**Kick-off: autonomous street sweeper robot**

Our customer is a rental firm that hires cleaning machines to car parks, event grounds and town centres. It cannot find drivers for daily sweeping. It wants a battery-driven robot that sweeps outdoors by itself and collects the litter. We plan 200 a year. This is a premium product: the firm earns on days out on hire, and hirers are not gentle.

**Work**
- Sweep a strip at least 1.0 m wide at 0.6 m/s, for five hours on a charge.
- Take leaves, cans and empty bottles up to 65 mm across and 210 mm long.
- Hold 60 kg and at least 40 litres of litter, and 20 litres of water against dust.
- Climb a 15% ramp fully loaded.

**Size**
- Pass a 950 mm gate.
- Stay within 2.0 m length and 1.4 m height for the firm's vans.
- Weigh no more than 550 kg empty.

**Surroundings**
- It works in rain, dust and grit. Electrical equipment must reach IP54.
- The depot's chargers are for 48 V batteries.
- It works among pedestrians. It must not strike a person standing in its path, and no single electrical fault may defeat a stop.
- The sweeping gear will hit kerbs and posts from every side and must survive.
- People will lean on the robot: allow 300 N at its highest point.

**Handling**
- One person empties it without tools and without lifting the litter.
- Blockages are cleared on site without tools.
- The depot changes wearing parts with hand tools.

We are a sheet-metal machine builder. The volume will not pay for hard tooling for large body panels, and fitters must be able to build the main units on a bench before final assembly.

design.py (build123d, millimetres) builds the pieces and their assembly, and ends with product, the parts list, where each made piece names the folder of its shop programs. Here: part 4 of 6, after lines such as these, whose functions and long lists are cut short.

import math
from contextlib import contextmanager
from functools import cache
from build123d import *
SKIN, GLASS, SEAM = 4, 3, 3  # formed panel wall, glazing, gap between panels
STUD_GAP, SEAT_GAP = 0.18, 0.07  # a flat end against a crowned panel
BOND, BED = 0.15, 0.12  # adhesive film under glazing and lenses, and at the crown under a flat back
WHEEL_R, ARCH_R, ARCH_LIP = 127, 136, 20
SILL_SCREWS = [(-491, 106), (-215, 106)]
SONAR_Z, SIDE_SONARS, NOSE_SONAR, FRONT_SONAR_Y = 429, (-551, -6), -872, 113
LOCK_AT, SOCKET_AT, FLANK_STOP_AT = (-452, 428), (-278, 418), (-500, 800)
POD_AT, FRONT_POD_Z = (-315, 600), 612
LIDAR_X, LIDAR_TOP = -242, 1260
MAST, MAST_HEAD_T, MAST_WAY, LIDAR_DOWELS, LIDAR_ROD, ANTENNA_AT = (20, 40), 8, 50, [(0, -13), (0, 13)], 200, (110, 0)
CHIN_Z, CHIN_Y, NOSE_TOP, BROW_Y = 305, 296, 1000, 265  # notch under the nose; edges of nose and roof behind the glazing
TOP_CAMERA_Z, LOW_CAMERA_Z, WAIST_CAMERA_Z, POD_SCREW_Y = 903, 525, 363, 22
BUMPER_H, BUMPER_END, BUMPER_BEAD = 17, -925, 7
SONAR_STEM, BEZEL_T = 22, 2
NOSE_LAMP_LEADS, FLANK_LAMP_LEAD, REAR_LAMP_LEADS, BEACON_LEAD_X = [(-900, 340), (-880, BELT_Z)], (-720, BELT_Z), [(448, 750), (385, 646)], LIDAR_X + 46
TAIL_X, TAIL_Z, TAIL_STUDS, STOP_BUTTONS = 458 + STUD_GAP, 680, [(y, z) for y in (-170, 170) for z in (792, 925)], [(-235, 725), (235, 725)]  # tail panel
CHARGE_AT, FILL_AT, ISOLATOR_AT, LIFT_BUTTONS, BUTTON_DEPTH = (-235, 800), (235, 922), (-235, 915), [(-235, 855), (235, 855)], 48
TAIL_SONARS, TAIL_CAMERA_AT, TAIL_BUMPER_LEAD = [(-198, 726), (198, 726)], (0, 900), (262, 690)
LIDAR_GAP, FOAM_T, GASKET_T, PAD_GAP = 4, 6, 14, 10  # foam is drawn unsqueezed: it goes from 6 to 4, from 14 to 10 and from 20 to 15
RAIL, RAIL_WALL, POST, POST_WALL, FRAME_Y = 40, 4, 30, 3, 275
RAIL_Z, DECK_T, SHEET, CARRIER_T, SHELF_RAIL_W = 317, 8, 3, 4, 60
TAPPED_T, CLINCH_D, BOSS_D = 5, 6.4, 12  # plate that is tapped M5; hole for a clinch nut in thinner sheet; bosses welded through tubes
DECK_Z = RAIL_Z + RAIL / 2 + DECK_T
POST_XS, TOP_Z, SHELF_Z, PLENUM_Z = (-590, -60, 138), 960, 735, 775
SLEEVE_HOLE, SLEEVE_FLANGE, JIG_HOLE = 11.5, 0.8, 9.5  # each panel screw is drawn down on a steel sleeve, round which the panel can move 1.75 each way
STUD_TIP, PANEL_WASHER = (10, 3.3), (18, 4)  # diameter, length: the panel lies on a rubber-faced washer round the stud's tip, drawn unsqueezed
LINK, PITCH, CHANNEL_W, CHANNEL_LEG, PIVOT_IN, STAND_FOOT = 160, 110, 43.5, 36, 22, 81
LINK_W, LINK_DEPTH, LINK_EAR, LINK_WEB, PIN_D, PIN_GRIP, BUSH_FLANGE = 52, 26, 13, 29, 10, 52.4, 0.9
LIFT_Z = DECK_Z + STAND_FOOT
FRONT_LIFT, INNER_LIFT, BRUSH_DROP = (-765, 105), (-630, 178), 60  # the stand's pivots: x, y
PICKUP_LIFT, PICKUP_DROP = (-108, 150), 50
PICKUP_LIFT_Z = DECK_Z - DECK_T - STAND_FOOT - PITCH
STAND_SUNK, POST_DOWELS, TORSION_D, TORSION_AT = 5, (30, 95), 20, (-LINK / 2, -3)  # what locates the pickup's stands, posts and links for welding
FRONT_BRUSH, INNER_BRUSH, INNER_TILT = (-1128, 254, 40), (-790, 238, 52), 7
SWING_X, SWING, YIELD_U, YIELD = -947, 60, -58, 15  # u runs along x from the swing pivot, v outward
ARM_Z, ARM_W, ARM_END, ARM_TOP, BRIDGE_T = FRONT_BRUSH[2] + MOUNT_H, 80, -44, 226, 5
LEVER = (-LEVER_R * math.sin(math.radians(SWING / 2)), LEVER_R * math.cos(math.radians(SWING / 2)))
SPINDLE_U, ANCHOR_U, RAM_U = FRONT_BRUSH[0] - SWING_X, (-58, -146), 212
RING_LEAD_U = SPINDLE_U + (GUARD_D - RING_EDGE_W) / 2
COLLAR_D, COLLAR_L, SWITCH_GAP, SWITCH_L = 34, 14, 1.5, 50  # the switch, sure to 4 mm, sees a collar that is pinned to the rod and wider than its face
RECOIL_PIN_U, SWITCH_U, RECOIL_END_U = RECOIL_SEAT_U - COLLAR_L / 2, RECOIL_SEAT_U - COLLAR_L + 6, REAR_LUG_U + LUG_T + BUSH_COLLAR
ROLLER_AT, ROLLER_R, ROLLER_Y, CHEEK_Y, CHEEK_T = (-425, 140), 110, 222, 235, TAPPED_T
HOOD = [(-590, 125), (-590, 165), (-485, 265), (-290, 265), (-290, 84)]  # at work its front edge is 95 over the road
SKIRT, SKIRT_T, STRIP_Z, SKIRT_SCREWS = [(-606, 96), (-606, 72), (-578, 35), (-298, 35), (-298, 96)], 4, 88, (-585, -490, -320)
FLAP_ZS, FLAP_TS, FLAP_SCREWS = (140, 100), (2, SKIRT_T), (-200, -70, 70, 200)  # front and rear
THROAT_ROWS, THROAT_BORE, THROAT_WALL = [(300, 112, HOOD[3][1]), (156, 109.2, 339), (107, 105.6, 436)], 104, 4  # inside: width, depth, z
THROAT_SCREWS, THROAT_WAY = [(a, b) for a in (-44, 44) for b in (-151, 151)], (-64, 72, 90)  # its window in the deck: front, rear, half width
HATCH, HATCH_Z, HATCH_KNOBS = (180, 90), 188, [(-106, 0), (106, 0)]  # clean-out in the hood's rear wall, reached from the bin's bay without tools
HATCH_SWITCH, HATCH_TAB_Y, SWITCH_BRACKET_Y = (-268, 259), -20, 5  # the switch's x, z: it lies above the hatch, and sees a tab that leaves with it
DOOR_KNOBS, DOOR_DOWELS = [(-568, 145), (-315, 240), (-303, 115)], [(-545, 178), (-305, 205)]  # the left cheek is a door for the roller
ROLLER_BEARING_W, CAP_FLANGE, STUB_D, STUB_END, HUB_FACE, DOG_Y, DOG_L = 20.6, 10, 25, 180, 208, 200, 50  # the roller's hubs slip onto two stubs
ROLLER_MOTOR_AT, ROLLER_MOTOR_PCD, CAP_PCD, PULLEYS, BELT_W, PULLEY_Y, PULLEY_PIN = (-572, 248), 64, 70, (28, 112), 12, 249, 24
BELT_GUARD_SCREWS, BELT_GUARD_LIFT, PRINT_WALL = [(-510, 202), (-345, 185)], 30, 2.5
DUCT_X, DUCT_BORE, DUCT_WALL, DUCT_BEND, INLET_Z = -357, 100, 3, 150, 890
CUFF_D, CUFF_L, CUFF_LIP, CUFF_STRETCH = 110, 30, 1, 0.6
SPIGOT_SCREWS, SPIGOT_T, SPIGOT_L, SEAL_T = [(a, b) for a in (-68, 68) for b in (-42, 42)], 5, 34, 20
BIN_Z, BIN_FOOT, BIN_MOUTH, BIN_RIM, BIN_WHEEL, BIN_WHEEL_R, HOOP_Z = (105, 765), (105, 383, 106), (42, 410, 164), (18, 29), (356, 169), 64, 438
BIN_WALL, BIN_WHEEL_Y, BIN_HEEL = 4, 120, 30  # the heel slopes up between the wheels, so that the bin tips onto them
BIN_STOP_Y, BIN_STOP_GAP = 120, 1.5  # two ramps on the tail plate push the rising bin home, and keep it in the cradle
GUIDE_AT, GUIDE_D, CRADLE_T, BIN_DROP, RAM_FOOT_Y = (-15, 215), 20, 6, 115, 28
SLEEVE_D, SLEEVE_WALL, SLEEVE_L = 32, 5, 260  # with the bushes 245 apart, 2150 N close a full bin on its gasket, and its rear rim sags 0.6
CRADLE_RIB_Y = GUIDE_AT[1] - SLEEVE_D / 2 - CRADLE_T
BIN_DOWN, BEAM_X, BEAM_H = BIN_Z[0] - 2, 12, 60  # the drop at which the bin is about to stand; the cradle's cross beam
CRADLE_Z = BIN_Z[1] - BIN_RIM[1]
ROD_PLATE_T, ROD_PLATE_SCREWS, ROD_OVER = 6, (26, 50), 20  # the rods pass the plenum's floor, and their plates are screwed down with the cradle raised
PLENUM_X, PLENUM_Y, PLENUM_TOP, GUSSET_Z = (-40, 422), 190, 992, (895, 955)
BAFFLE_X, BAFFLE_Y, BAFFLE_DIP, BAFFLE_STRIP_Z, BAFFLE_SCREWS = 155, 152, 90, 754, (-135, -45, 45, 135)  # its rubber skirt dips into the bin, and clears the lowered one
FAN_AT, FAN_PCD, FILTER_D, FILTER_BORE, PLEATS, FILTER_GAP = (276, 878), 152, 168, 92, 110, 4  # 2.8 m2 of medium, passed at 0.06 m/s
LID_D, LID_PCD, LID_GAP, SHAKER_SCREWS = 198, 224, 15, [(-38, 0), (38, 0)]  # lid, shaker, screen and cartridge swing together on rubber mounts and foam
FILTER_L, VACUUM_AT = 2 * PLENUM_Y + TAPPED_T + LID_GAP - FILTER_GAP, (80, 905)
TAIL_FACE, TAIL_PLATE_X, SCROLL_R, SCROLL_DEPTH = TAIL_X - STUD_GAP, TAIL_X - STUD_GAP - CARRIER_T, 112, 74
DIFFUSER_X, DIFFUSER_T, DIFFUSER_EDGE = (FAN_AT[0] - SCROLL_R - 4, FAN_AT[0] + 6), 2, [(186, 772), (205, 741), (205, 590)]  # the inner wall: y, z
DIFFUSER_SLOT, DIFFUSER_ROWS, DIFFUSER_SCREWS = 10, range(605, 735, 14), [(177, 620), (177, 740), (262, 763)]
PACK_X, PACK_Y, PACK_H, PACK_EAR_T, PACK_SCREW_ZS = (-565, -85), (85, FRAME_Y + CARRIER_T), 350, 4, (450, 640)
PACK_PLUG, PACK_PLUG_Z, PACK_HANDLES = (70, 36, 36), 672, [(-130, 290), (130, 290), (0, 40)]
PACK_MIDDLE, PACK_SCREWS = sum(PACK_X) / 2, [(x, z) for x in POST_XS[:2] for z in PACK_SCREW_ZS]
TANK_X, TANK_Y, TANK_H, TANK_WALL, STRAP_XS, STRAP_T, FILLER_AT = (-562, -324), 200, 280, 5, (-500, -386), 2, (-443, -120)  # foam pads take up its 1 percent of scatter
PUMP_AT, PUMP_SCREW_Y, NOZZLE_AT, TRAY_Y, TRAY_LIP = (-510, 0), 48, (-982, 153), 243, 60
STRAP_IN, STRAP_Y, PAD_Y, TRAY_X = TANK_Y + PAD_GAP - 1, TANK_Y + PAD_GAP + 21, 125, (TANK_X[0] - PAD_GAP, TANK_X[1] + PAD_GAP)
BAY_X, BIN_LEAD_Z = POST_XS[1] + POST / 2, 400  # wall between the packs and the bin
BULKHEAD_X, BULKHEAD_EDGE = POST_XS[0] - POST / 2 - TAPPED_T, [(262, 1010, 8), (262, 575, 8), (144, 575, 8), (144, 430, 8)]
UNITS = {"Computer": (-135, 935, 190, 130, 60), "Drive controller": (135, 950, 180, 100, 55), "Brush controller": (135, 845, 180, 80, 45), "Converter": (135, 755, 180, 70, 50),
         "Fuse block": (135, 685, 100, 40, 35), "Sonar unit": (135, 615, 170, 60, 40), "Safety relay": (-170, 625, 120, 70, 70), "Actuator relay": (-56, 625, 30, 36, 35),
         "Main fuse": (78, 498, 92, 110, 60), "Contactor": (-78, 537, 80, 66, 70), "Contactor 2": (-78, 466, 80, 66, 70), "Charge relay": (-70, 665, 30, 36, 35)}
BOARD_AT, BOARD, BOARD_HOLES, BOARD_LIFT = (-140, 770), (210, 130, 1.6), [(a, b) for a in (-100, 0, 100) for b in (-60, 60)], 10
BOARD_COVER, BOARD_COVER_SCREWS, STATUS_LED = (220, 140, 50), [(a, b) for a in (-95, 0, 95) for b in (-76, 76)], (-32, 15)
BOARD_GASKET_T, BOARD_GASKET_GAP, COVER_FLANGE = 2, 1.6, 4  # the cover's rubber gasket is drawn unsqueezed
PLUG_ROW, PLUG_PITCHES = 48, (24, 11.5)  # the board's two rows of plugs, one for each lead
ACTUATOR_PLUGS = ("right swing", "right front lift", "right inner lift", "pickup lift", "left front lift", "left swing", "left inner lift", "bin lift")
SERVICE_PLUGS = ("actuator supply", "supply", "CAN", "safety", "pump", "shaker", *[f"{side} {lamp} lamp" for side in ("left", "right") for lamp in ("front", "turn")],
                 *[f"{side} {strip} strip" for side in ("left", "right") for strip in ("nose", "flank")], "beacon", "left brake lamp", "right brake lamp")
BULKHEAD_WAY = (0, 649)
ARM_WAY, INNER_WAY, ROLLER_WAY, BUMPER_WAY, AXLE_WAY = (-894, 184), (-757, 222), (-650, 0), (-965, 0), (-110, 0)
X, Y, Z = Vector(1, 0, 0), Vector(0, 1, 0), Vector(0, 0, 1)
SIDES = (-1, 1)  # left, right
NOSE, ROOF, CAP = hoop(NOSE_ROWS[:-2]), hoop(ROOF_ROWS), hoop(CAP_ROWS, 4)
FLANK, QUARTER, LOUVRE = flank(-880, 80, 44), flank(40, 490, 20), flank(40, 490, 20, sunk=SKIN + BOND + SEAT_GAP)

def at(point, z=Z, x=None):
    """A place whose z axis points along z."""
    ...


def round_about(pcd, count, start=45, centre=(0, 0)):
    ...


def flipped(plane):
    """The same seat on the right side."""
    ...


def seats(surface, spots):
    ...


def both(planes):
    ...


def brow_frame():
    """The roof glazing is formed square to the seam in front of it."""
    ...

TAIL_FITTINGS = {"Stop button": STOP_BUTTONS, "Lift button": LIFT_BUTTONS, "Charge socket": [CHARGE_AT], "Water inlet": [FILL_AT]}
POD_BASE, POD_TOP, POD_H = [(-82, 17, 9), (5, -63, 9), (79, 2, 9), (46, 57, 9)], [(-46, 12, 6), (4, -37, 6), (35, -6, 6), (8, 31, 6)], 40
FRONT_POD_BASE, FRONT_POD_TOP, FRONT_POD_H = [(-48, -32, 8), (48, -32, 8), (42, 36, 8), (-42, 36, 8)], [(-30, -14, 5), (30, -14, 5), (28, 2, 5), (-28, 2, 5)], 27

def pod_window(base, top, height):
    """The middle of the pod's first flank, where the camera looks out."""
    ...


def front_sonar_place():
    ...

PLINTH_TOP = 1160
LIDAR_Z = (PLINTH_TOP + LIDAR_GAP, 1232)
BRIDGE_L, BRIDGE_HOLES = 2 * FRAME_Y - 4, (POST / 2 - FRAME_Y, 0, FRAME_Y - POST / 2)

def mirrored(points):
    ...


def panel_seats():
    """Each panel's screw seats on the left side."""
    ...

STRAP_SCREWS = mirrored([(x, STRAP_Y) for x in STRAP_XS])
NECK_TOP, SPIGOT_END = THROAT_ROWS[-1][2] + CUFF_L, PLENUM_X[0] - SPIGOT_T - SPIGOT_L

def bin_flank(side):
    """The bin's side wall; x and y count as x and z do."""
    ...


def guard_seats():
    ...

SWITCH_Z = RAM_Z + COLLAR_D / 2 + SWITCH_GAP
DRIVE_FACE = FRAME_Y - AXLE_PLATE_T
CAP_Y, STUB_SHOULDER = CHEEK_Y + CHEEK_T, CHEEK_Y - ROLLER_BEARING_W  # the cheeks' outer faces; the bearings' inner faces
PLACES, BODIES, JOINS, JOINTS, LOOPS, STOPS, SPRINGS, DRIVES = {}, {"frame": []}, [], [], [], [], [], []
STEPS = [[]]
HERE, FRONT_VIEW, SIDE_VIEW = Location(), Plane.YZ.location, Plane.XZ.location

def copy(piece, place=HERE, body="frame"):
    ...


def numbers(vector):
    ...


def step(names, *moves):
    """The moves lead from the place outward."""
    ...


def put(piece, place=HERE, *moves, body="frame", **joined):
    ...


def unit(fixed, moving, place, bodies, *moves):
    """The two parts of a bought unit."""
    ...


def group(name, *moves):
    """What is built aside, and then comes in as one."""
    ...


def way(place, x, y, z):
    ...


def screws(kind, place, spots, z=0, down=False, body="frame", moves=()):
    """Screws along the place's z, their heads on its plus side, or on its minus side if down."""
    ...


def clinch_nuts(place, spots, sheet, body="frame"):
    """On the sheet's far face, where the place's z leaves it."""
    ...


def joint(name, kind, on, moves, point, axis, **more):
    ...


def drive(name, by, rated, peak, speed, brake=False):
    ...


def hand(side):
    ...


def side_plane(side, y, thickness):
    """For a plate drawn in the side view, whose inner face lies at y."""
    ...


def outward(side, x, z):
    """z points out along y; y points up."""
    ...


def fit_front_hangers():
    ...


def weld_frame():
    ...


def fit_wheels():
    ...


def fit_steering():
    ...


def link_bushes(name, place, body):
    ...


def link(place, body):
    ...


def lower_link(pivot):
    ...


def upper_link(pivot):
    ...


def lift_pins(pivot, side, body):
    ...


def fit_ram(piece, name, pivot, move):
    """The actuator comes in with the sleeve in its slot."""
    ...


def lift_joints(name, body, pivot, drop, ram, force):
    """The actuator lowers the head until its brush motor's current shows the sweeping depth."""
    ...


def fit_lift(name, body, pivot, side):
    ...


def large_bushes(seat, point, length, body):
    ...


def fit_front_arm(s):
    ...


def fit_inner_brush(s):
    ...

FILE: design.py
def fit_roller_end(s, piece):
    """A stub with its driving pin, bearing and cap inside a cheek, and the skirt outside it."""
    axis, body = outward(s, *ROLLER_AT), "pickup"
    with group(f"{hand(s)} roller bearing", Y * s * -70):
        cap = put("Bearing cap", axis * Pos(0, 0, CHEEK_Y), body=body)
        rings = unit("Roller bearing outer", "Roller bearing inner", axis * Pos(0, 0, STUB_SHOULDER), (body, "roller"), Y * s * 30)
        stub = put(piece, axis * Rot(0, 0, 90), Y * s * -75, body="roller", press=rings[1])
        put("Roller pin", axis * at((0, -DOG_L / 2, DOG_Y), Y), Z * -60, body="roller", press=stub)
    JOINS.append([rings[0], cap, "press"])
    screws("Button screw M5x16", axis, round_about(CAP_PCD, 3, 90), CAP_Y, body=body)
    put("Skirt", side_plane(s, CAP_Y, SKIRT_T), Y * s * 20, body=body)
    put("Skirt strip", side_plane(s, CAP_Y + SKIRT_T, SHEET), Y * s * 20, body=body)
    screws("Button screw M5x12", outward(s, 0, 0), [(-s * x, STRIP_Z) for x in SKIRT_SCREWS], CAP_Y + SKIRT_T + SHEET, body=body)


def fit_pickup():
    axis, motor_axis, body = outward(1, *ROLLER_AT) * Rot(0, 0, 90), outward(1, *ROLLER_MOTOR_AT), "pickup"
    pivots = [(PICKUP_LIFT[0], s * PICKUP_LIFT[1], PICKUP_LIFT_Z) for s in SIDES]
    with group("pickup", Z * -480):
        hood = put("Hood", body=body)
        put("Drive cheek", side_plane(1, CHEEK_Y, CHEEK_T), Y * 30, body=body, weld=hood)
        arch = put("Door frame", side_plane(-1, CHEEK_Y - CHEEK_T, CHEEK_T), Y * -30, body=body, weld=hood)
        for s in SIDES:
            for z in POST_DOWELS:
                put("Dowel", at((HOOD[3][0] - SHEET, s * PICKUP_LIFT[1], PICKUP_LIFT_Z + z), X), X * 20, body=body, press=hood)
            put("Pickup post", Pos(HOOD[3][0], s * PICKUP_LIFT[1], PICKUP_LIFT_Z - PIVOT_IN), X * 30, body=body, weld=hood)
        put("Switch bracket", side_plane(1, SWITCH_BRACKET_Y, TAPPED_T), X * 40, body=body, weld=hood)
        roof, rear = Pos(DUCT_X, 0, HOOD[3][1]), at((HOOD[3][0], 0, HATCH_Z), X, Y)
        for place, spots in ((roof, THROAT_SCREWS), (rear, HATCH_KNOBS)):
            clinch_nuts(place * Pos(0, 0, -SHEET) * Rot(0, 180, 0), spots, hood, body)
        put("Throat", Pos(DUCT_X, 0, 0), Z * 30, body=body)
        step([copy("Washer 5x15", roof * Pos(*p, THROAT_WALL), body) for p in THROAT_SCREWS], Z * 20)
        screws("Button screw M5x12", roof, THROAT_SCREWS, THROAT_WALL + 2, body=body)
        switch_x, switch_z = HATCH_SWITCH
        put("Safety switch", at((switch_x, HATCH_TAB_Y + SHEET + SWITCH_GAP, switch_z), Y), Y * 30, body=body)
        for nut_y, move in ((SWITCH_BRACKET_Y + TAPPED_T, 30), (SWITCH_BRACKET_Y - 6, -25)):
            put("Thin nut M12", at((switch_x, nut_y, switch_z), Y), Y * move, body=body)
        with group("pickup hatch", X * 60):
            hatch = put("Hatch", rear, body=body)
            put("Hatch tab", side_plane(1, HATCH_TAB_Y, SHEET), X * 20, body=body, weld=hatch)
        screws("Star knob M5x10", rear, HATCH_KNOBS, SHEET, body=body)
        for spot in DOOR_DOWELS:
            put("Dowel", outward(-1, *spot) * Pos(0, 0, CHEEK_Y - CHEEK_T), Y * -20, body=body, press=arch)
        for s, (x, _), z, t, piece in zip(SIDES, HOOD[::4], FLAP_ZS, FLAP_TS, ("Front flap", "Rear flap")):
            wall = at((x, 0, 0), X * s, Y * s)
            clinch_nuts(wall * Pos(0, 0, -SHEET) * Rot(0, 180, 0), [(y, z) for y in FLAP_SCREWS], hood, body)
            put(piece, wall, X * s * 20, body=body)
            put("Flap strip", wall * Pos(0, z, t), X * s * 20, body=body)
            screws("Button screw M5x12", wall, [(y, z) for y in FLAP_SCREWS], t + SHEET, body=body)
        fit_roller_end(1, "Roller shaft")
        put("Pulley spacer", axis * Pos(0, 0, CHEEK_Y), Y * 50, body="roller")
        put("Roller", axis, Y * -480, body="roller")
        with group("roller door", Y * -70):
            put("Idler cheek", side_plane(-1, CHEEK_Y, CHEEK_T), body=body)
            fit_roller_end(-1, "Idler stub")
            put("Washer 8x30", outward(-1, *ROLLER_AT) * Pos(0, 0, CHEEK_Y), Y * -20, body="roller")
            screws("Button screw M8x16", outward(-1, *ROLLER_AT), [(0, 0)], CHEEK_Y + 3, body="roller")
        screws("Star knob M6x10", outward(-1, 0, 0), DOOR_KNOBS, CAP_Y, body=body)
        motor = unit("Roller motor", "Roller motor shaft", motor_axis, (body, "roller motor"), Y * -50, X * -100)
        screws("Button screw M6x12", motor_axis, round_about(ROLLER_MOTOR_PCD, 4), CAP_Y, body=body)
        pulleys = []
        for place, name, length, holder in ((motor_axis, "Motor pulley", 24, "roller motor"), (axis, "Roller pulley", 36, "roller")):
            pulleys.append(put(name, place * Pos(0, 0, PULLEY_Y), Y * 40, body=holder))
            put(f"{name} pin", place * at((-length / 2, 0, PULLEY_Y + PULLEY_PIN), X), way(place, -length - 5, 0, 0), body=holder, press=pulleys[-1])
        belt = copy("Belt", side_plane(1, PULLEY_Y + 3, BELT_W), body)
        STEPS[-1].append({"put": [belt], "in_place": "wound"})
        guard_foot, guard_spots = outward(1, 0, 0) * Pos(0, 0, CAP_Y), [(-x, z) for x, z in BELT_GUARD_SCREWS]
        step([copy("Belt guard spacer", guard_foot * Pos(*spot, 0), body) for spot in guard_spots], Y * 50)
        put("Belt guard", side_plane(1, CAP_Y + BELT_GUARD_LIFT, PRINT_WALL), Y * 40, body=body)
        screws("Button screw M5x8", guard_foot, guard_spots, BELT_GUARD_LIFT + PRINT_WALL, body=body)
    for p, holder in zip(pivots, ("pickup lift upper link", "pickup steady link")):
        with group(holder, Z * -260):
            link(upper_link(p), holder)
    ram = fit_ram("Pickup actuator", "pickup lift", pivots[0], Z * -240)
    with group("pickup rocker", Z * -120):
        torsion = put("Torsion tube", at((PICKUP_LIFT[0] + TORSION_AT[0], -LINK_W / 2 - 3 - PICKUP_LIFT[1], PICKUP_LIFT_Z + TORSION_AT[1]), Y), body="pickup lift lower link")
        links = [put("Rocker link", lower_link(p), Y * s * 70, body="pickup lift lower link", weld=torsion) for s, p in zip(SIDES, pivots)]
        for name, p in zip(links, pivots):
            link_bushes(name, lower_link(p), "pickup lift lower link")
    for s, p in zip(SIDES, pivots):
        lift_pins(p, -s, body)
    lift_joints("pickup lift", body, pivots[0], PICKUP_DROP, ram, 1000)
    steady = Vector(*pivots[1]) + Z * PITCH
    joint("pickup steady link", "hinge", "frame", "pickup steady link", steady, Y)
    LOOPS.append({"between": ["pickup steady link", body], "at": numbers(steady - X * LINK), "axis": [0, 1, 0]})
    joint("roller", "hinge", body, "roller", (ROLLER_AT[0], 0, ROLLER_AT[1]), -Y)
    joint("roller motor", "hinge", body, "roller motor", (ROLLER_MOTOR_AT[0], CHEEK_Y, ROLLER_MOTOR_AT[1]), -Y)
    drive("roller", motor, 7.2, 18, 4500)
    return {"follows": "roller motor", "drive": "roller", "between": pulleys[::-1], "belt": belt}


def fit_duct():
    """It hangs from the plenum; the pickup's throat then rises into its lower cuff."""
    inlet = at((PLENUM_X[0], 0, INLET_Z), -X, Y)
    with group("duct", X * -50, Z * 620):
        duct = put("Duct")
        lower = put("Duct cuff", Pos(DUCT_X, 0, NECK_TOP), Z * -20, body="pickup", glue=duct)
        upper = put("Duct cuff", at((SPIGOT_END, 0, INLET_Z), -X), X * 20, glue=duct)
        put("Hose clamp", Pos(DUCT_X, 0, NECK_TOP - CUFF_L + 8), Z * -30, body="pickup", clamp=lower)
        put("Hose clamp", at((SPIGOT_END + CUFF_L - 8, 0, INLET_Z), -X, Y), X * 30, clamp=upper)
        with group("spigot", X * 60):
            flange = put("Spigot flange", inlet)
            spigot = put("Spigot tube", inlet * Pos(0, 0, SPIGOT_T), X * -20, weld=flange)
    JOINS.extend([[upper, spigot, "clamp"], [lower, "Throat-1", "clamp"]])
    screws("Button screw M5x10", inlet, SPIGOT_SCREWS, SPIGOT_T, moves=(X * -50, Z * 300))


def fit_air_path():
    baffle = Pos(BAFFLE_X + SHEET, 0, 0) * FRONT_VIEW
    put("Baffle skirt", baffle, X * 320)
    put("Baffle strip", baffle * Pos(0, 0, SKIRT_T), X * 320)
    screws("Button screw M5x12", baffle, [(y, BAFFLE_STRIP_Z) for y in BAFFLE_SCREWS], SKIRT_T + SHEET)
    fan, wall = outward(1, *FAN_AT) * Pos(0, 0, PLENUM_Y + SHEET) * Rot(0, 0, 90), Pos(0, 0, PLENUM_Y + TAPPED_T)
    lid, carrier, spots = outward(-1, *FAN_AT) * wall, outward(1, 0, 0), [(-x, z) for x, z in DIFFUSER_SCREWS]
    blower = unit("Blower", "Blower impeller", fan, ("frame", "fan"), X * 300)
    screws("Button screw M5x10", fan, round_about(FAN_PCD, 4), -SHEET, down=True, moves=(Y * -480,))
    with group("diffuser", Z * -8, X * 320):
        box = put("Diffuser")
        clinch_nuts(side_plane(1, FRAME_Y - DIFFUSER_T, 0), DIFFUSER_SCREWS, box)
        put("Diffuser wall", HERE, Vector(0, -80, -20), weld=box)
    screws("Button screw M5x10", carrier, spots, FRAME_Y + CARRIER_T)
    put("Vacuum sensor", outward(-1, *VACUUM_AT) * wall, Y * -100)
    put("Filter seal", outward(-1, *FAN_AT) * Pos(0, 0, -PLENUM_Y), Y * -480, glue="Fan wall-1")
    put("Lid seal", lid, Y * -120, glue="Filter wall-1")
    step([copy("Rubber mount", lid * Pos(*spot, 0)) for spot in round_about(LID_PCD, 4)], Y * -30)
    with group("filter", Y * -560):  # with the left quarter off, it draws straight out under the cap's edge
        cover = put("Filter lid", lid * Pos(0, 0, LID_GAP))
        for piece in ("Filter spigot", "Screen"):
            put(piece, lid * Pos(0, 0, LID_GAP) * Rot(180, 0, 0), Y * 20, weld=cover)
        put("Shaker", lid * Pos(0, 0, LID_GAP + TAPPED_T), Y * -30)
        screws("Button screw M5x8", lid, SHAKER_SCREWS, LID_GAP + TAPPED_T + 4)
        put("Filter", outward(-1, *FAN_AT) * Pos(0, 0, FILTER_GAP - PLENUM_Y), Y * 420)
    screws("Star knob M6x10", lid, round_about(LID_PCD, 4), LID_GAP + TAPPED_T)
    joint("fan", "hinge", "frame", "fan", (FAN_AT[0], PLENUM_Y + 55, FAN_AT[1]), -Y)
    drive("fan", blower, 1.2, 2.4, 48000)


def fit_bin_lift():
    body, top, foot = "cradle", CRADLE_Z - CRADLE_T, Pos(GUIDE_AT[0], 0, DECK_Z)
    put("Bin gasket", Pos(0, 0, PLENUM_Z) * Rot(180, 0, 0), Z * -60, X * 450, glue="Plenum floor-1")
    with group("bin lift", X * 480):
        cradle = put("Cradle", Pos(0, 0, top), body=body)
        sleeves = [put("Guide sleeve", Pos(x, y, CRADLE_Z - SLEEVE_L), Z * -30, body=body, weld=cradle) for x, y in mirrored([GUIDE_AT])]
        beam = put("Cradle beam", Pos(BEAM_X, 0, 0) * FRONT_VIEW, Z * -30, body=body, weld=cradle)
        for s, seat in zip(SIDES, sleeves):
            put("Cradle rib", side_plane(s, CRADLE_RIB_Y, CRADLE_T), Z * -SLEEVE_L, body=body, weld=[cradle, seat, beam])
        for (x, y), seat in zip(mirrored([GUIDE_AT]), sleeves):
            large_bushes(seat, (x, y, CRADLE_Z - SLEEVE_L), SLEEVE_L, body)
        ram = unit("Bin actuator", "Bin actuator rod", foot, ("frame", body), Z * -60)
        screws("Button screw M8x16", foot, [(0, 0)], CRADLE_Z - DECK_Z, body=body)
    screws("Button screw M6x16", foot, mirrored([(0, RAM_FOOT_Y)]), -DECK_T, down=True)
    for spot in mirrored([GUIDE_AT]):
        seat, spots = Pos(*spot, PLENUM_Z + SHEET), [(x, 0) for x in ROD_PLATE_SCREWS]
        put("Guide rod", Pos(*spot, DECK_Z), Z * 460)
        screws("Button screw M8x20", HERE, [spot], DECK_Z - DECK_T, down=True)
        put("Rod plate", seat, Z * 40)
        step([copy("Washer 5x15", seat * Pos(*p, ROD_PLATE_T)) for p in spots], Z * 20)
        screws("Button screw M5x16", seat, spots, ROD_PLATE_T + 2)
    joint("bin lift", "slide", "frame", body, (GUIDE_AT[0], 0, CRADLE_Z - 60), -Z, range=[0, BIN_DROP])
    drive("bin lift", ram, 3000, 3500, 7, brake=True)


def fit_bin():
    with group("bin", Z * -BIN_DOWN, X * 480):
        step([copy("Bin", body="bin"), *[copy("Bin wheel", outward(s, *BIN_WHEEL) * Pos(0, 0, BIN_WHEEL_Y), f"{hand(s)} bin wheel") for s in SIDES]])
        with group("bin handle", X * 220):
            hoop_plate = put("Bin hoop", Pos(0, 0, HOOP_Z), body="bin")
            for s in SIDES:
                put("Bin guard", bin_flank(s).offset(-SHEET * (s > 0)).location, Z * 30, body="bin", weld=hoop_plate)
        for seat in guard_seats():
            inside = seat.offset(-BIN_WALL).location * Rot(180, 0, 0)
            screws("Button screw M5x16", seat.location, [(0, 0)], SHEET, body="bin")
            put("Washer 5x15", inside, seat.z_dir * -15, body="bin")
            put("Lock nut M5", inside * Pos(0, 0, 2), seat.z_dir * -15, body="bin")
    STEPS[-1][-1]["aside"] = dict.fromkeys(BODIES["cradle"], [0, 0, -BIN_DOWN])  # it rolls into the lowered cradle
    joint("bin", "slide", "cradle", "bin", (BIN_MOUTH[0], 0, CRADLE_Z), X, range=[0, 480], comes_out=True, after={"bin lift": BIN_DOWN})
    for s in SIDES:
        joint(f"{hand(s)} bin wheel", "hinge", "bin", f"{hand(s)} bin wheel", (BIN_WHEEL[0], s * (BIN_WHEEL_Y + 12), BIN_WHEEL[1]), Y)


def fit_water_and_packs():
    put("Pump", Pos(*PUMP_AT, DECK_Z), Z * 90)
    screws("Button screw M5x12", HERE, mirrored([(PUMP_AT[0], PUMP_SCREW_Y)]), DECK_Z + 4)
    tray = put("Tank tray", Pos(0, 0, SHELF_Z), Z * 320)
    for s, x in zip(SIDES, TRAY_X):
        for y in (-PAD_Y, PAD_Y):
            put("Tank pad", at((x - s * SHEET, y, SHELF_Z + TRAY_LIP - 15), X * -s, Z), X * -s * 20, glue=tray)
    middle = Pos(FILLER_AT[0], 0, SHELF_Z + SHEET + TANK_H / 2)
    with group("tank", Z * 320):  # it is pushed into its padded straps on the bench
        straps = [copy("Tank strap", Pos(x, 0, SHELF_Z + SHEET)) for x in STRAP_XS]
        step(straps)
        for x, strap in zip(STRAP_XS, straps):
            for s in SIDES:
                put("Tank pad", at((x, s * PAD_Y, SHELF_Z + SHEET + TANK_H + PAD_GAP), -Z, X), Z * -20, glue=strap)
                put("Tank pad", at((x, s * STRAP_IN, middle.position.Z + 32), Y * -s, X), Y * -s * 20, glue=strap)
        tank = put("Tank", middle, Z * -320)
        put("Tank outlet", middle * Pos(0, 0, -TANK_H / 2), Z * -20, press=tank)
        put("Tank cap", middle * Pos(0, FILLER_AT[1], TANK_H / 2), Z * 20, press=tank)
    screws("Button screw M6x12", HERE, STRAP_SCREWS, SHELF_Z + SHEET + STRAP_T)
    for s in SIDES:
        unit("Nozzle", "Nozzle valve", Pos(NOZZLE_AT[0], s * NOZZLE_AT[1], DECK_Z - DECK_T), ("frame", "frame"), Z * -30)
        face = outward(s, PACK_MIDDLE, DECK_Z) * Pos(0, 0, PACK_Y[1])
        step([copy("Battery", face), copy("Battery plug", face * Pos(0, PACK_PLUG_Z - DECK_Z, 0))], Y * s * 300)
        screws("Button screw M6x20", outward(s, 0, 0), [(-s * x, z) for x, z in PACK_SCREWS], PACK_Y[1] + PACK_EAR_T)


def on_bulkhead(y, z, lift=0):
    return at((BULKHEAD_X - lift, y, z), -X, -Y)


def fit_electrics():
    for name, (y, z, width, *_) in reversed(UNITS.items()):
        put(name.removesuffix(" 2"), on_bulkhead(y, z), X * -50)
        screws("Button screw M5x8", on_bulkhead(y, z), [(s * (width / 2 + 8), 0) for s in SIDES], 3)
    put("Bulkhead grommet", on_bulkhead(*BULKHEAD_WAY), X * -30, press="Bulkhead-1")
    board = on_bulkhead(*BOARD_AT)
    step([copy("Standoff", board * Pos(*spot, 0)) for spot in BOARD_HOLES], X * -20)
    put("Controller board", board * Pos(0, 0, BOARD_LIFT), X * -40)
    screws("Cap screw M3x6", board, BOARD_HOLES, BOARD_LIFT + BOARD[2])
    put("Board gasket", board, X * -40)
    cover = put("Board cover", board, X * -60)
    screws("Button screw M5x12", board, BOARD_COVER_SCREWS, BOARD_GASKET_GAP + COVER_FLANGE)
    put("Light pipe", board * Pos(*STATUS_LED, BOARD_COVER[2]), X * -25, glue=cover)
    for s in SIDES:  # their slit membranes close round the leads, and are drawn open
        put("Board grommet", board * Pos(0, s * PLUG_ROW, BOARD_COVER[2]) * Rot(0, 0, 90), X * -20, press=cover)
    put("Antenna", Pos(*ANTENNA_AT, PLENUM_TOP), Z * 30, glue="Plenum shell-1")
    with group("lidar bridge", Z * 60):
        bridge = put("Lidar bridge", at((LIDAR_X, -BRIDGE_L / 2, TOP_Z + 1.5 * POST), Z, Y))
        for y in BRIDGE_HOLES:
            put("Crush sleeve", Pos(LIDAR_X, y, TOP_Z + POST), Z * 40, weld=bridge)
        mast = put("Lidar mast", at((LIDAR_X, 0, TOP_Z + 2 * POST), -X, Z), Z * 30, weld=bridge)
        head = put("Mast head", Pos(LIDAR_X, 0, LIDAR_Z[0] - MAST_HEAD_T), Z * 30, weld=mast)
        for x, y in LIDAR_DOWELS:
            put("Lidar dowel", Pos(LIDAR_X + x, y, LIDAR_Z[0] - MAST_HEAD_T), Z * 20, press=head)
    screws("Cap screw M6x40", HERE, mirrored([(LIDAR_X, FRAME_Y - POST / 2)]), TOP_Z + 2 * POST)


def bonded(piece, seat, to, lift=BED, reach=30):
    return put(piece, seat.offset(lift).location, seat.z_dir * reach, glue=to)


def sonar(seat, to):
    bonded("Sonar", seat, bonded("Sonar bezel", seat, to), BED + BEZEL_T)


def front_pod():
    """The pod's seat, and its camera's place in it."""
    return NOSE.plane(y=0, z=FRONT_POD_Z, lift=BOND + GLASS), pod_window(FRONT_POD_BASE, FRONT_POD_TOP, FRONT_POD_H)


def side_pod(side):
    seat, window = FLANK.plane(x=POD_AT[0], z=POD_AT[1]), pod_window(POD_BASE, POD_TOP, POD_H)
    return (seat, window) if side < 0 else (flipped(seat), Plane(*((-v.X, v.Y, v.Z) for v in (window.origin, window.x_dir, window.z_dir))))


def camera_pod(piece, seat, window, to):
    name = bonded(piece, seat, to)
    place = seat.offset(BED).location * window.location
    put("Depth camera", place, way(place, 0, 0, 15), glue=name)


def fit_panel_washers():
    for seat in both(sum(panel_seats().values(), seats(FLANK, SILL_SCREWS))):
        put("Panel washer", seat.offset(-SKIN - STUD_GAP - STUD_TIP[1]).location, seat.z_dir * 10)


def panel_screw(seat, kind="Button screw M6x16"):
    put("Panel sleeve", seat.offset(SEAT_GAP).location, seat.z_dir * 10)
    screws(kind, seat.location, [(0, 0)], SEAT_GAP + SLEEVE_FLANGE)


def panel_screws(key, sides=SIDES):
    for s in sides:
        for seat in panel_seats()[key]:
            panel_screw(seat if s < 0 else flipped(seat))


def tail_seat(spot):
    return Plane((TAIL_X + SKIN, *spot), x_dir=Y, z_dir=X)


def fit_tail():
    with group("tail plate", X * 120):
        backing = put("Tail plate", Pos(TAIL_PLATE_X, 0, 0) * FRONT_VIEW)
        for s in SIDES:
            put("Bin stop", side_plane(s, BIN_STOP_Y, CRADLE_T), X * -30, weld=backing)
        for piece, spots in TAIL_FITTINGS.items():
            for spot in spots:
                put(piece, at((TAIL_FACE, *spot), X, Y), X * 60)
                put("Ring nut", at((TAIL_PLATE_X, *spot), -X), X * -60)
        put("Isolator", at((TAIL_PLATE_X, *ISOLATOR_AT), X, Y), X * -30)
        put("Ring nut", at((TAIL_FACE, *ISOLATOR_AT), X, Y), X * 20)
    with group("tail panel", X * 80):
        tail = put("Tail panel", Pos(TAIL_X, 0, 0) * FRONT_VIEW)
        put("Tail bumper", HERE, X * 30, glue=tail)
        bonded("Button camera", tail_seat(TAIL_CAMERA_AT), tail)
        for spot in TAIL_SONARS:
            sonar(tail_seat(spot), tail)
    for spot in TAIL_STUDS:
        panel_screw(tail_seat(spot), "Button screw M6x20")


def fit_panels():
    with group("nose", X * -400):
        nose = put("Nose")
        glass = put("Front glazing", HERE, X * -60, glue=nose)
        put("Bumper", HERE, X * -60, glue=nose)
        camera_pod("Front pod", *front_pod(), glass)
        for z in (TOP_CAMERA_Z, LOW_CAMERA_Z):
            bonded("Button camera", NOSE.plane(y=0, z=z, lift=BOND + GLASS), glass)
        bonded("Waist camera", NOSE.plane(y=0, z=WAIST_CAMERA_Z, lift=BED), nose)
        for s in SIDES:
            mine, side = (lambda seat: seat) if s < 0 else flipped, hand(s).title()
            put(f"{side} front lamp", HERE, Vector(-30, s * 30, 0), glue=nose)
            put(f"{side} nose strip", HERE, Vector(-30, s * 30, 0), glue=nose)
            sonar(mine(NOSE.plane(x=NOSE_SONAR, z=SONAR_Z)), nose)
            bonded("Sonar", mine(front_sonar_place()), put(f"{side} sonar wedge", HERE, X * -40, glue=nose), 0)
    panel_screws("Nose")
    with group("roof", Z * 260):
        roof = put("Roof")
        roof_glass = put("Roof glazing", brow_frame().location, Z * 60, glue=roof)
        put("Brow seal", HERE, brow_frame().z_dir * -30, glue=[roof, roof_glass])
        plinth = put("Plinth", HERE, Z * 60, glue=roof)
        put("Lidar seal", Pos(LIDAR_X, 0, PLINTH_TOP), Z * 40, glue=plinth)
        put("Beacon", Pos(LIDAR_X, 0, PLINTH_TOP), Z * 40, glue=plinth)
    panel_screws("Roof")
    with group("lidar", Z * (LIDAR_ROD + 30)):
        put("Lidar cap", Pos(LIDAR_X, 0, LIDAR_Z[1]), Z * 30, glue=put("Lidar", Pos(LIDAR_X, 0, LIDAR_Z[0])))
        put("Lidar rod", at((LIDAR_X, 0, LIDAR_Z[0] + 9)), Z * -20)
    put("Washer M6", at((LIDAR_X, 0, TOP_Z + POST), -Z), Z * -70, Y * -400)
    put("Lock nut M6", at((LIDAR_X, 0, TOP_Z + POST - 1.6), -Z), Z * -70, Y * -400)
    with group("rear cap", Z * 160):
        put("Cap seal", HERE, X * -30, glue=put("Rear cap"))
    panel_screws("Rear cap")
    for s in SIDES:
        mine, side = (lambda seat: seat) if s < 0 else flipped, hand(s).title()
        with group(f"{hand(s)} quarter", Y * s * 120):
            quarter = put(f"{side} quarter")
            louvre = put(f"{side} louvre", HERE, Y * s * -40, glue=quarter)
            put(f"{side} quarter seal", HERE, Z * 30, glue=quarter)
            for lamp in ("brake lamp", "turn lamp"):
                put(f"{side} {lamp}", HERE, Y * s * 30, glue=louvre)
        panel_screws("Quarter", [s])
        screws("Louvre screw M6x16", mine(panel_seats()["Louvre"][0]).location, [(0, 0)], SEAT_GAP)
        with group(f"{hand(s)} side", Y * s * 120):
            flank_panel = put(f"{side} side panel")
            put(f"{side} side seal", HERE, Y * s * -30, glue=flank_panel)
            put(f"{side} flank strip", HERE, Y * s * 30, glue=flank_panel)
            for x in SIDE_SONARS:
                sonar(mine(FLANK.plane(x=x, z=SONAR_Z)), flank_panel)
            for piece, spot, nut, reach in (("Lock", LOCK_AT, "Thin nut M12", 30), ("Service socket", SOCKET_AT, "Thin nut M12", 30), ("Stop button", FLANK_STOP_AT, "Ring nut", 60)):
                seat = mine(FLANK.plane(x=spot[0], z=spot[1]))
                put(piece, seat.offset(0.03).location, seat.z_dir * reach)
                put(nut, seat.offset(-SKIN - STUD_GAP - SEAT_GAP).location * Rot(180, 0, 0), seat.z_dir * -reach)
            camera_pod(f"{side} pod", *side_pod(s), flank_panel)
        panel_screws("Side", [s])
        for seat in seats(FLANK, SILL_SCREWS):
            panel_screw(mine(seat))

def lay_out():
    weld_frame()
    fit_steering()
    for s in SIDES:
        fit_front_arm(s)
        fit_lift(f"{hand(s)} inner lift", fit_inner_brush(s), (INNER_LIFT[0], s * INNER_LIFT[1], LIFT_Z), s)
    fit_bin_lift()
    fit_air_path()
    fit_duct()
    belt = fit_pickup()
    fit_water_and_packs()
    fit_front_hangers()
    fit_wheels()
    fit_electrics()
    fit_bin()
    fit_tail()
    fit_panel_washers()
    fit_panels()
    return belt


# ---------------------------------------------------------------- harness
# 48 V, 77 A at full load and 205 A if all drives peak at once: two packs in parallel, the 150 A fuse, the isolator on the tail, then two 250 A contactors in series.
#   Plus and minus each have a 35 mm2 core of their own from the packs to both controllers. Converter (20 A) and charging (30 A) are fused behind the isolator.
#   The drive controller feeds both wheel motors (40 A each, with brakes and encoders) and the steering servo (12 A); the brush controller feeds
#   four brush motors (8 A each) and the roller motor (35 A), and switches the blower (30 A), which has its own driver.
#   The 40 A charging socket is dead until the charger's pilot closes the charge relay, whose monitoring contact opens the stop circuit.
# 24 V, 30 A: the converter, ahead of the contactors. Its fuse block feeds the computer (5 A: lidar, cameras, antenna, vacuum sensor, service sockets), the safety
#   controller and the sonar unit (3 A each), the board (7.5 A: pump, shaker, lamps and beacon, fused again there), and through the actuator
#   relay the board's eight bridges (20 A, 4 mm2; all actuators together take 15 A), each with a Hall and a current input.
# Stop circuit: four stop buttons, two key switches, the safety edges on nose, tail and both guard rings, the switches of both arms and the hatch, and the sonar unit open the
#   safety controller. Each of its two channels drops one contactor and one torque-off input of each motor controller, and cuts the brakes' supply,
#   so that they close; the actuator relay drops too. It resets only when the mirror contacts show both contactors open.
#   The sonars' field reaches 600 from nose and tail, 340 beyond the brushes, and the machine stops from 0.67 m/s within 150. The edges guard at
#   creeping speed, 0.05 m/s, where the field is drawn in, the push is limited to 500 N, and the machine stops within 4.
#   The bin lift runs only while both lift buttons are held, and backs off if its current rises before the gasket.
#   The board runs the two brush lifts of a side together, and by their Hall counts keeps the front head's drop within 20 of the inner one's:
#   a recoiling swing actuator then passes over the inner brush's disc.
#   CAN links the computer, the board, the sonar unit and both controllers.
# The vacuum ahead of the baffle rises if the throat is blocked, and falls if the screen or the filter is, or the bin is full: the computer
#   then rests the blower and runs the shaker, and calls for service if that does not help.
# Leads are tied to the frame every 200 mm and end in keyed plugs; those of a side panel or a quarter part at one plug and come off with it.
POWER, SIGNAL, WATER = "orange rubber", "black rubber", "blue plastic"
TRUNK_D, OVER_PLENUM, UNDER_PLENUM, OUTER_LANE = 11, PLENUM_TOP + 10, PLENUM_Z - 14, FRAME_Y + 13


def cable(d, finish, *runs):
    """Each run is a body and its corners, which are rounded; between two runs the cable hangs free."""
    through = []
    for body, *corners in runs:
        points = [Vector(*c) for c in corners]
        ways = [(b - a).normalized() for a, b in zip(points, points[1:])]
        marks = [(points[0], ways[0])]
        for p, a, b in zip(points[1:], ways, ways[1:]):
            back = 3.2 * d * math.tan(math.radians(a.get_angle(b) / 2)) + 1
            marks += [(p - a * back, a), (p + b * back, b)]
        through += [[body, numbers(p), numbers(w)] for p, w in [*marks, (points[-1], ways[-1])]]
    return {"d": d, "finish": finish, "through": through}


def socket(name, y, z, lane):
    """The first two corners of a lead that leaves a unit's face, so far from its middle."""
    y0, z0, _, _, depth = UNITS[name]
    return [(x, y0 + y, z0 + z) for x in (BULKHEAD_X - depth, lane)]


def sonar_socket(side, k, lane):
    return socket("Sonar unit", 26 * k - 36, 14 * side, lane)


def plug_spot(name):
    row, side = (ACTUATOR_PLUGS, -1) if name in ACTUATOR_PLUGS else (SERVICE_PLUGS, 1)
    return (row.index(name) - (len(row) - 1) / 2) * PLUG_PITCHES[side > 0], side * PLUG_ROW


def plug(name, lane):
    a, b = plug_spot(name)
    return [(x, BOARD_AT[0] - a, BOARD_AT[1] + b) for x in (BULKHEAD_X - BOARD_LIFT - BOARD[2] - 9, lane)]


def behind(seat, depth=0, side=-1):
    """The last two corners of a lead to a fitting in a panel."""
    seat = seat if side < 0 else flipped(seat)
    return [seat.origin - seat.z_dir * (depth + 19), seat.origin - seat.z_dir * depth]


def into_pod(seat, window):
    return [seat.from_local_coords(p) for p in ((0, 0, -24), (0, 0, 7), window.offset(-7).origin)]


def rearward(start, y, level, x):
    """Through the bulkhead's slot, then over the packs."""
    slot_y = math.copysign(7, y)
    return [*start, (start[1][0], slot_y, level), (-585, slot_y, level), (-530, slot_y, 720), (-460, y, 720), (x, y, 720)]


def over_plenum(start, y, level):
    """On from the packs, up and over the plenum's front edge."""
    return [*rearward(start, y, level, -190), (-190, y, OVER_PLENUM)]


def under_plenum(start, side, level):
    """On from the packs, out through the carrier's upper window, and along it to the louvre."""
    y = side * OUTER_LANE
    return [*rearward(start, side * 130, level, -260), (-200, side * 200, UNDER_PLENUM), (-160, y, UNDER_PLENUM), (300, y, UNDER_PLENUM), (335, y, 735)]


def sideward(start, side, z, end):
    """Through the carrier's front window, then along behind the side panel."""
    lane, y = start[1][0], side * OUTER_LANE
    return [*start, (lane, y, start[1][2]), (lane, y, z), (end[0].X, y, z), *end]


def harness():
    fixed = lambda d, finish, *corners: cable(d, finish, ("frame", *corners))
    link_up = lambda d, finish, a, b: fixed(d, finish, *a, *b[::-1])
    cables = [
        link_up(TRUNK_D, POWER, socket("Main fuse", -30, 40, -725), socket("Contactor 2", 25, 15, -725)),
        link_up(TRUNK_D, POWER, socket("Contactor 2", 5, -20, -722), socket("Contactor", 5, -15, -722)),
        link_up(TRUNK_D, POWER, socket("Contactor", 25, 20, -775), socket("Drive controller", -78, -30, -775)),
        link_up(TRUNK_D, POWER, socket("Contactor", 8, 20, -725), socket("Brush controller", -78, -25, -725)),
        link_up(TRUNK_D, SIGNAL, socket("Main fuse", -14, 40, -722), socket("Drive controller", -64, -30, -722)),
        link_up(TRUNK_D, SIGNAL, socket("Main fuse", 2, 40, -710), socket("Brush controller", -64, -25, -710)),
        link_up(8, POWER, socket("Main fuse", 34, 40, -700), socket("Converter", 38, -12, -700)),
        link_up(8, POWER, socket("Main fuse", -30, -42, -700), socket("Charge relay", 7, -2, -700)),
        link_up(9, POWER, socket("Converter", 20, 15, -692), socket("Fuse block", 36, 0, -692)),
        link_up(6, POWER, socket("Fuse block", -40, 8, -690), plug("supply", -690)),
        link_up(8, POWER, socket("Fuse block", -40, -8, -676), socket("Actuator relay", 7, -8, -676)),
        link_up(8, POWER, socket("Actuator relay", 7, 8, -700), plug("actuator supply", -700)),
        link_up(5, POWER, socket("Fuse block", -20, 8, -716), socket("Computer", 70, -45, -716)),
        link_up(4, POWER, socket("Fuse block", -20, -8, -704), socket("Safety relay", 50, 24, -704)),
        link_up(4, POWER, socket("Fuse block", 0, -8, -668), socket("Sonar unit", -72, 18, -668)),
        link_up(4, SIGNAL, socket("Safety relay", 50, -8, -696), socket("Contactor", -22, 20, -696)),
        link_up(4, SIGNAL, socket("Safety relay", 38, -8, -696), socket("Contactor 2", -32, 20, -696)),
        link_up(5, SIGNAL, socket("Safety relay", 38, 8, -712), socket("Drive controller", -78, 32, -712)),
        link_up(4, SIGNAL, socket("Safety relay", 26, 8, -706), socket("Brush controller", -78, 25, -706)),
        link_up(4, SIGNAL, socket("Safety relay", 50, 8, -696), socket("Actuator relay", -7, 8, -696)),
        link_up(4, SIGNAL, socket("Safety relay", 50, -24, -696), socket("Charge relay", -7, 10, -696)),
        link_up(4, SIGNAL, socket("Safety relay", 38, -24, -702), socket("Sonar unit", -72, -14, -702)),
        link_up(4, SIGNAL, socket("Safety relay", 38, 24, -702), plug("safety", -702)),
        link_up(4, SIGNAL, socket("Computer", 52, -45, -686), plug("CAN", -686)),
        link_up(4, SIGNAL, socket("Computer", 80, 30, -686), socket("Drive controller", -78, 15, -686)),
        link_up(4, SIGNAL, socket("Drive controller", 70, -35, -682), socket("Brush controller", 70, 25, -682)),
        link_up(4, SIGNAL, socket("Brush controller", -40, -30, -682), socket("Sonar unit", -58, 0, -682)),
        fixed(8, POWER, *socket("Drive controller", -48, -30, -790), (-790, 0, 640), (-790, 0, 426)),
        fixed(10, POWER, *rearward(socket("Brush controller", -50, 20, -700), 115, 696, -200), (-200, 115, FAN_AT[1]), (-200, 230, FAN_AT[1]), (FAN_AT[0] - SCROLL_R, 230, FAN_AT[1])),
        fixed(4, SIGNAL, *rearward(plug("shaker", -680), -115, 696, -200), (-200, -115, FAN_AT[1]), (-200, -238, FAN_AT[1]), (FAN_AT[0] - 20, -238, FAN_AT[1])),
        fixed(4, SIGNAL, *rearward(socket("Computer", -20, -45, -708), -122, 702, -206), (-206, -122, VACUUM_AT[1]), (-206, -230, VACUUM_AT[1]), (VACUUM_AT[0] - 9, -230, VACUUM_AT[1])),
        fixed(5, SIGNAL, *rearward(plug("bin lift", -690), 100, 708, -66), (-66, 100, BIN_LEAD_Z), (-66, 0, BIN_LEAD_Z), (GUIDE_AT[0] - 20, 0, BIN_LEAD_Z)),
        fixed(5, SIGNAL, *plug("pump", -684), (-684, 7, 612), (-540, 7, 612), (-540, 40, 580), (-540, 0, 520), (-540, 0, DECK_Z + 67)),
        cable(5, SIGNAL, ("frame", *rearward(plug("pickup lift", -682), -100, 708, -120), (-120, -62, 720), (-120, -62, 560), (-120, 0, 420), (-120, 0, 290)),
              ("pickup lift actuator", (-157, -90, 222), (-157, 17 - PICKUP_LIFT[1], 222))),
        cable(4, SIGNAL, ("frame", *rearward(socket("Safety relay", 14, 24, -700), 106, 612, -118), (-118, 62, 720), (-118, 62, 560), (-118, 28, 420), (-118, 28, 233)),
              ("pickup", (-215, 75, HATCH_SWITCH[1]), (HATCH_SWITCH[0], 75, HATCH_SWITCH[1]), (HATCH_SWITCH[0], HATCH_TAB_Y + SHEET + SWITCH_GAP + SWITCH_L, HATCH_SWITCH[1]))),
        cable(10, POWER, ("frame", *socket("Brush controller", -60, 0, -750), (-750, 0, 545), (*ROLLER_WAY, 480), (*ROLLER_WAY, 230)),
              ("pickup", (ROLLER_MOTOR_AT[0], -30, ROLLER_MOTOR_AT[1]), (ROLLER_MOTOR_AT[0], CHEEK_Y - 190, ROLLER_MOTOR_AT[1]))),
        fixed(6, SIGNAL, *socket("Computer", 60, 45, -700), (-700, -60, 1035), (LIDAR_X - 17, 0, 1050), (LIDAR_X - 17, 0, LIDAR_Z[0])),
        fixed(5, SIGNAL, *socket("Computer", 75, 45, -692), (-692, -45, 1040), (-100, -45, 1040), (0, ANTENNA_AT[1], PLENUM_TOP + 6), (ANTENNA_AT[0] - 40, ANTENNA_AT[1], PLENUM_TOP + 6)),
        fixed(4, SIGNAL, *plug("beacon", -710), (-710, 40, 1040), (LIDAR_X + 16, 40, 1045), (LIDAR_X + 16, 0, 1075), (LIDAR_X + 16, 0, 1140), (BEACON_LEAD_X, 0, 1140), (BEACON_LEAD_X, 0, PLINTH_TOP)),
        fixed(4, SIGNAL, *socket("Safety relay", 26, -24, -800), (-940, 0, 600), (BUMPER_WAY[0], 0, 480), (*BUMPER_WAY, CHIN_Z + BUMPER_H / 2 - 8), *behind(NOSE.plane(y=0, z=CHIN_Z + BUMPER_H / 2))),
        fixed(4, SIGNAL, *under_plenum(socket("Safety relay", 26, 24, -700), 1, 648), (410, *TAIL_BUMPER_LEAD), tail_seat(TAIL_BUMPER_LEAD).origin),
        fixed(4, SIGNAL, *over_plenum(socket("Computer", 40, -45, -700), 80, 654), (432, 80, OVER_PLENUM), (432, *TAIL_CAMERA_AT), (TAIL_X + SKIN - 12, *TAIL_CAMERA_AT)),
        fixed(10, POWER, *rearward(socket("Charge relay", -7, -8, -736), -150, 657, -260), (-130, -198, UNDER_PLENUM), (250, -198, UNDER_PLENUM), (330, CHARGE_AT[0], UNDER_PLENUM),
              (375, CHARGE_AT[0], UNDER_PLENUM), (414, *CHARGE_AT), (TAIL_FACE - 20, *CHARGE_AT)),
        *[fixed(TRUNK_D, POWER, *over_plenum(socket("Main fuse", -30, 10 * s - 10, -750 - 7 * s), 7 * s - 170, 630 + 7 * s), (300, 7 * s - 170, OVER_PLENUM), (TAIL_PLATE_X - 24, ISOLATOR_AT[0] + 10 + 7 * s, OVER_PLENUM),
                (TAIL_PLATE_X - 24, ISOLATOR_AT[0] + 10 + 7 * s, ISOLATOR_AT[1] + 28)) for s in SIDES],
        fixed(10, WATER, (TAIL_FACE - 20, *FILL_AT), (404, *FILL_AT), (404, FILL_AT[0], OVER_PLENUM), (250, FILLER_AT[1], OVER_PLENUM), (-100, FILLER_AT[1], OVER_PLENUM),
              (-200, FILLER_AT[1], SHELF_Z + TANK_H + 32), (FILLER_AT[0] + 9, FILLER_AT[1], SHELF_Z + TANK_H + 32)),
        fixed(10, WATER, (FILLER_AT[0], 0, SHELF_Z - 27), (FILLER_AT[0], 0, 650), (PUMP_AT[0] + 40, 0, 560), (PUMP_AT[0] + 40, 0, DECK_Z + 70)),
    ]
    for k, end in enumerate((behind(NOSE.plane(y=0, z=TOP_CAMERA_Z), 9), into_pod(*front_pod()), behind(NOSE.plane(y=0, z=LOW_CAMERA_Z), 9))):
        cables.append(fixed(4, SIGNAL, *socket("Computer", 10 * k, -30, -780 - 10 * k), *end))
    cables.append(fixed(4, SIGNAL, *socket("Computer", 30, -30, -810), (-975, -20, 480), (-975, -20, 380), *behind(NOSE.plane(y=0, z=WAIST_CAMERA_Z), 12)))
    for s in SIDES:
        side = hand(s)
        arm = lambda u, v, z: (SWING_X + u, s * (FRONT_BRUSH[1] + v), z)
        (ax, ay), (ix, iy) = (ARM_WAY[0], s * ARM_WAY[1]), (INNER_WAY[0], s * INNER_WAY[1])
        stop, button, tail_sonar = STOP_BUTTONS[s > 0], LIFT_BUTTONS[s > 0], TAIL_SONARS[s > 0]
        plug_y, button_x = s * (PACK_Y[1] + 20), TAIL_FACE - BUTTON_DEPTH
        cables += [
            *[fixed(TRUNK_D, finish, (PACK_MIDDLE - PACK_PLUG[0] / 2, plug_y, PACK_PLUG_Z + dz), (lane, plug_y, PACK_PLUG_Z + dz), (lane, fuse[0][1], PACK_PLUG_Z + dz), *fuse[::-1])
              for finish, dz, lane in ((POWER, 8, -722), (SIGNAL, -8, -710)) for fuse in [socket("Main fuse", 10 + 10 * s, -dz, lane)]],
            fixed(10, POWER, *rearward(socket("Drive controller", 15 * s, 0, -722 + 6 * s), s * 90, 719, -102), (-102, s * 18, 720), (-102, s * 18, WHEEL_R), (0, s * 18, WHEEL_R), (0, s * (DRIVE_FACE - 212), WHEEL_R)),
            cable(7, POWER, ("frame", *socket("Brush controller", 10 * s, 10, -790), (-790, s * 240, 620), (-830, s * 240, 400), (-850, s * 240, 400)), (f"{side} shoulder", (ax, ay, 450), (ax, ay, 216), arm(10, -32, 216), arm(-30, -32, 216), arm(-30, 0, 216)),
                  (f"{side} arm", arm(-110, 0, 228), arm(SPINDLE_U + 33, 0, 228))),
            cable(7, POWER, ("frame", *socket("Brush controller", 30 + 10 * s, -10, -700 - 4 * s), (-700, s * 250, 620), (-700, s * 250, 390), (-725, s * 250, 390)), (f"{side} inner post", (ix, iy, 440), (ix, iy, 222), (ix - 26, s * 226, 220))),
            cable(5, SIGNAL, ("frame", *plug(f"{side} swing", -736), (-736, s * 305, 666), (-690, s * 312, 400), (-725, s * 315, 400)), (f"{side} swing actuator", arm(177, 82, 440), arm(177, 82, 235), arm(177, LEVER[1] + 13, 235))),
            cable(5, SIGNAL, ("frame", *plug(f"{side} front lift", -750), (-814, s * 40, 620), (-814, s * 40, 520)), (f"{side} front lift actuator", (FRONT_LIFT[0] - 49, s * 72, 502), (FRONT_LIFT[0] - 49, s * (FRONT_LIFT[1] - 17), 502))),
            cable(5, SIGNAL, ("frame", *plug(f"{side} inner lift", -712), (-712, s * 235, 640), (-679, s * 235, 590), (-679, s * 235, 520)), (f"{side} inner lift actuator", (INNER_LIFT[0] - 49, s * 208, 502), (INNER_LIFT[0] - 49, s * (INNER_LIFT[1] + 17), 502))),
            fixed(4, SIGNAL, *under_plenum(socket("Safety relay", 6 * s, 24, -700), s, 686), (button_x - 25, *stop), (button_x, *stop)),
            fixed(4, SIGNAL, *under_plenum(sonar_socket(s, 4, -690), s, 680), (385, s * 212, tail_sonar[1]), (415, *tail_sonar), (TAIL_X + SKIN + BEZEL_T - SONAR_STEM, *tail_sonar)),
            fixed(4, SIGNAL, *over_plenum(socket("Safety relay", 6 * s - 24, 24, -700), s * 140, 674), (300, s * 140, OVER_PLENUM), (button_x - 18, button[0], OVER_PLENUM), (button_x - 18, *button), (button_x, *button)),
            cable(3, SIGNAL, ("frame", *socket("Safety relay", 6 * s - 40, -24, -782), (-782, s * 250, 601), (-826, s * 250, 400), (-846, s * 250, 400)),
                  (f"{side} shoulder", (ax + 7, ay, 450), (ax + 7, ay, 222), arm(10, -32, 222), arm(-30, -32, 222), arm(-30, 0, 222)),
                  (f"{side} arm", arm(-90, 0, 215), arm(RING_LEAD_U, 0, 215), arm(RING_LEAD_U, 0, ARM_Z - 0.5))),
            cable(4, SIGNAL, ("frame", *socket("Safety relay", 6 * s, -24, -706), (-706, s * 295, 590), (-600, s * 295, 400), (-625, s * 300, 380)), (f"{side} shoulder", arm(SWITCH_U, LEVER[1], 420), arm(SWITCH_U, LEVER[1], SWITCH_Z + SWITCH_L))),
            fixed(4, SIGNAL, *sideward(socket("Computer", 8 * s, -55, -730), s, 580, into_pod(*side_pod(s)))),
            fixed(4, SIGNAL, *sideward(socket("Safety relay", -20 + 6 * s, -8, -696), s, 540, behind(FLANK.plane(x=LOCK_AT[0], z=LOCK_AT[1]), 20, s))),
            fixed(4, SIGNAL, *sideward(socket("Safety relay", -20 + 6 * s, 8, -704), s, 760, behind(FLANK.plane(x=FLANK_STOP_AT[0], z=FLANK_STOP_AT[1]), BUTTON_DEPTH, s))),
            fixed(4, SIGNAL, *sideward(socket("Computer", -40 + 8 * s, -55, -742), s, 560, behind(FLANK.plane(x=SOCKET_AT[0], z=SOCKET_AT[1]), 20, s))),
            fixed(4, SIGNAL, *sonar_socket(s, 0, -800), (-960, s * FRONT_SONAR_Y, 600), (-965, s * FRONT_SONAR_Y, SONAR_Z), behind(front_sonar_place(), SONAR_STEM, s)[1]),
            fixed(8, WATER, (PUMP_AT[0] + 40, s * 34, 392), (PUMP_AT[0] + 40, s * 63, 392), (-966, s * 63, 392), (NOZZLE_AT[0], s * NOZZLE_AT[1], 392), (NOZZLE_AT[0], s * NOZZLE_AT[1], DECK_Z + 6)),
        ]
        for k, (surface, x) in enumerate(((NOSE, NOSE_SONAR), *((FLANK, x) for x in SIDE_SONARS)), 1):
            cables.append(fixed(4, SIGNAL, *sideward(sonar_socket(s, k, -756), s, 400 if surface is NOSE else 520, behind(surface.plane(x=x, z=SONAR_Z), SONAR_STEM - BEZEL_T, s))))
        for lamp, seat in zip(("front lamp", "nose strip", "flank strip"), [*seats(NOSE, NOSE_LAMP_LEADS), *seats(FLANK, [FLANK_LAMP_LEAD])]):
            cables.append(fixed(4, SIGNAL, *sideward(plug(f"{side} {lamp}", -760), s, 400, behind(seat, 0, s))))
        for lamp, level, seat in zip(("turn lamp", "brake lamp"), (668, 662), seats(LOUVRE, REAR_LAMP_LEADS)):
            end = behind(seat, 0, s)
            cables.append(fixed(4, SIGNAL, *under_plenum(plug(f"{side} {lamp}", -680), s, level), (end[0].X - 25, s * 262, 735), *end))
    return cables


# ---------------------------------------------------------------- pieces
def thread(male, d, pitch, start, end):
    return {"male": male, "d": d, "pitch": pitch, "from": numbers(start), "to": numbers(end)}


def tapped(d, spots, z0, z1):
    return [thread(False, d, {4: 0.7, 5: 0.8, 6: 1, 8: 1.25, 10: 1.5}[d], (*p, z0), (*p, z1)) for p in spots]
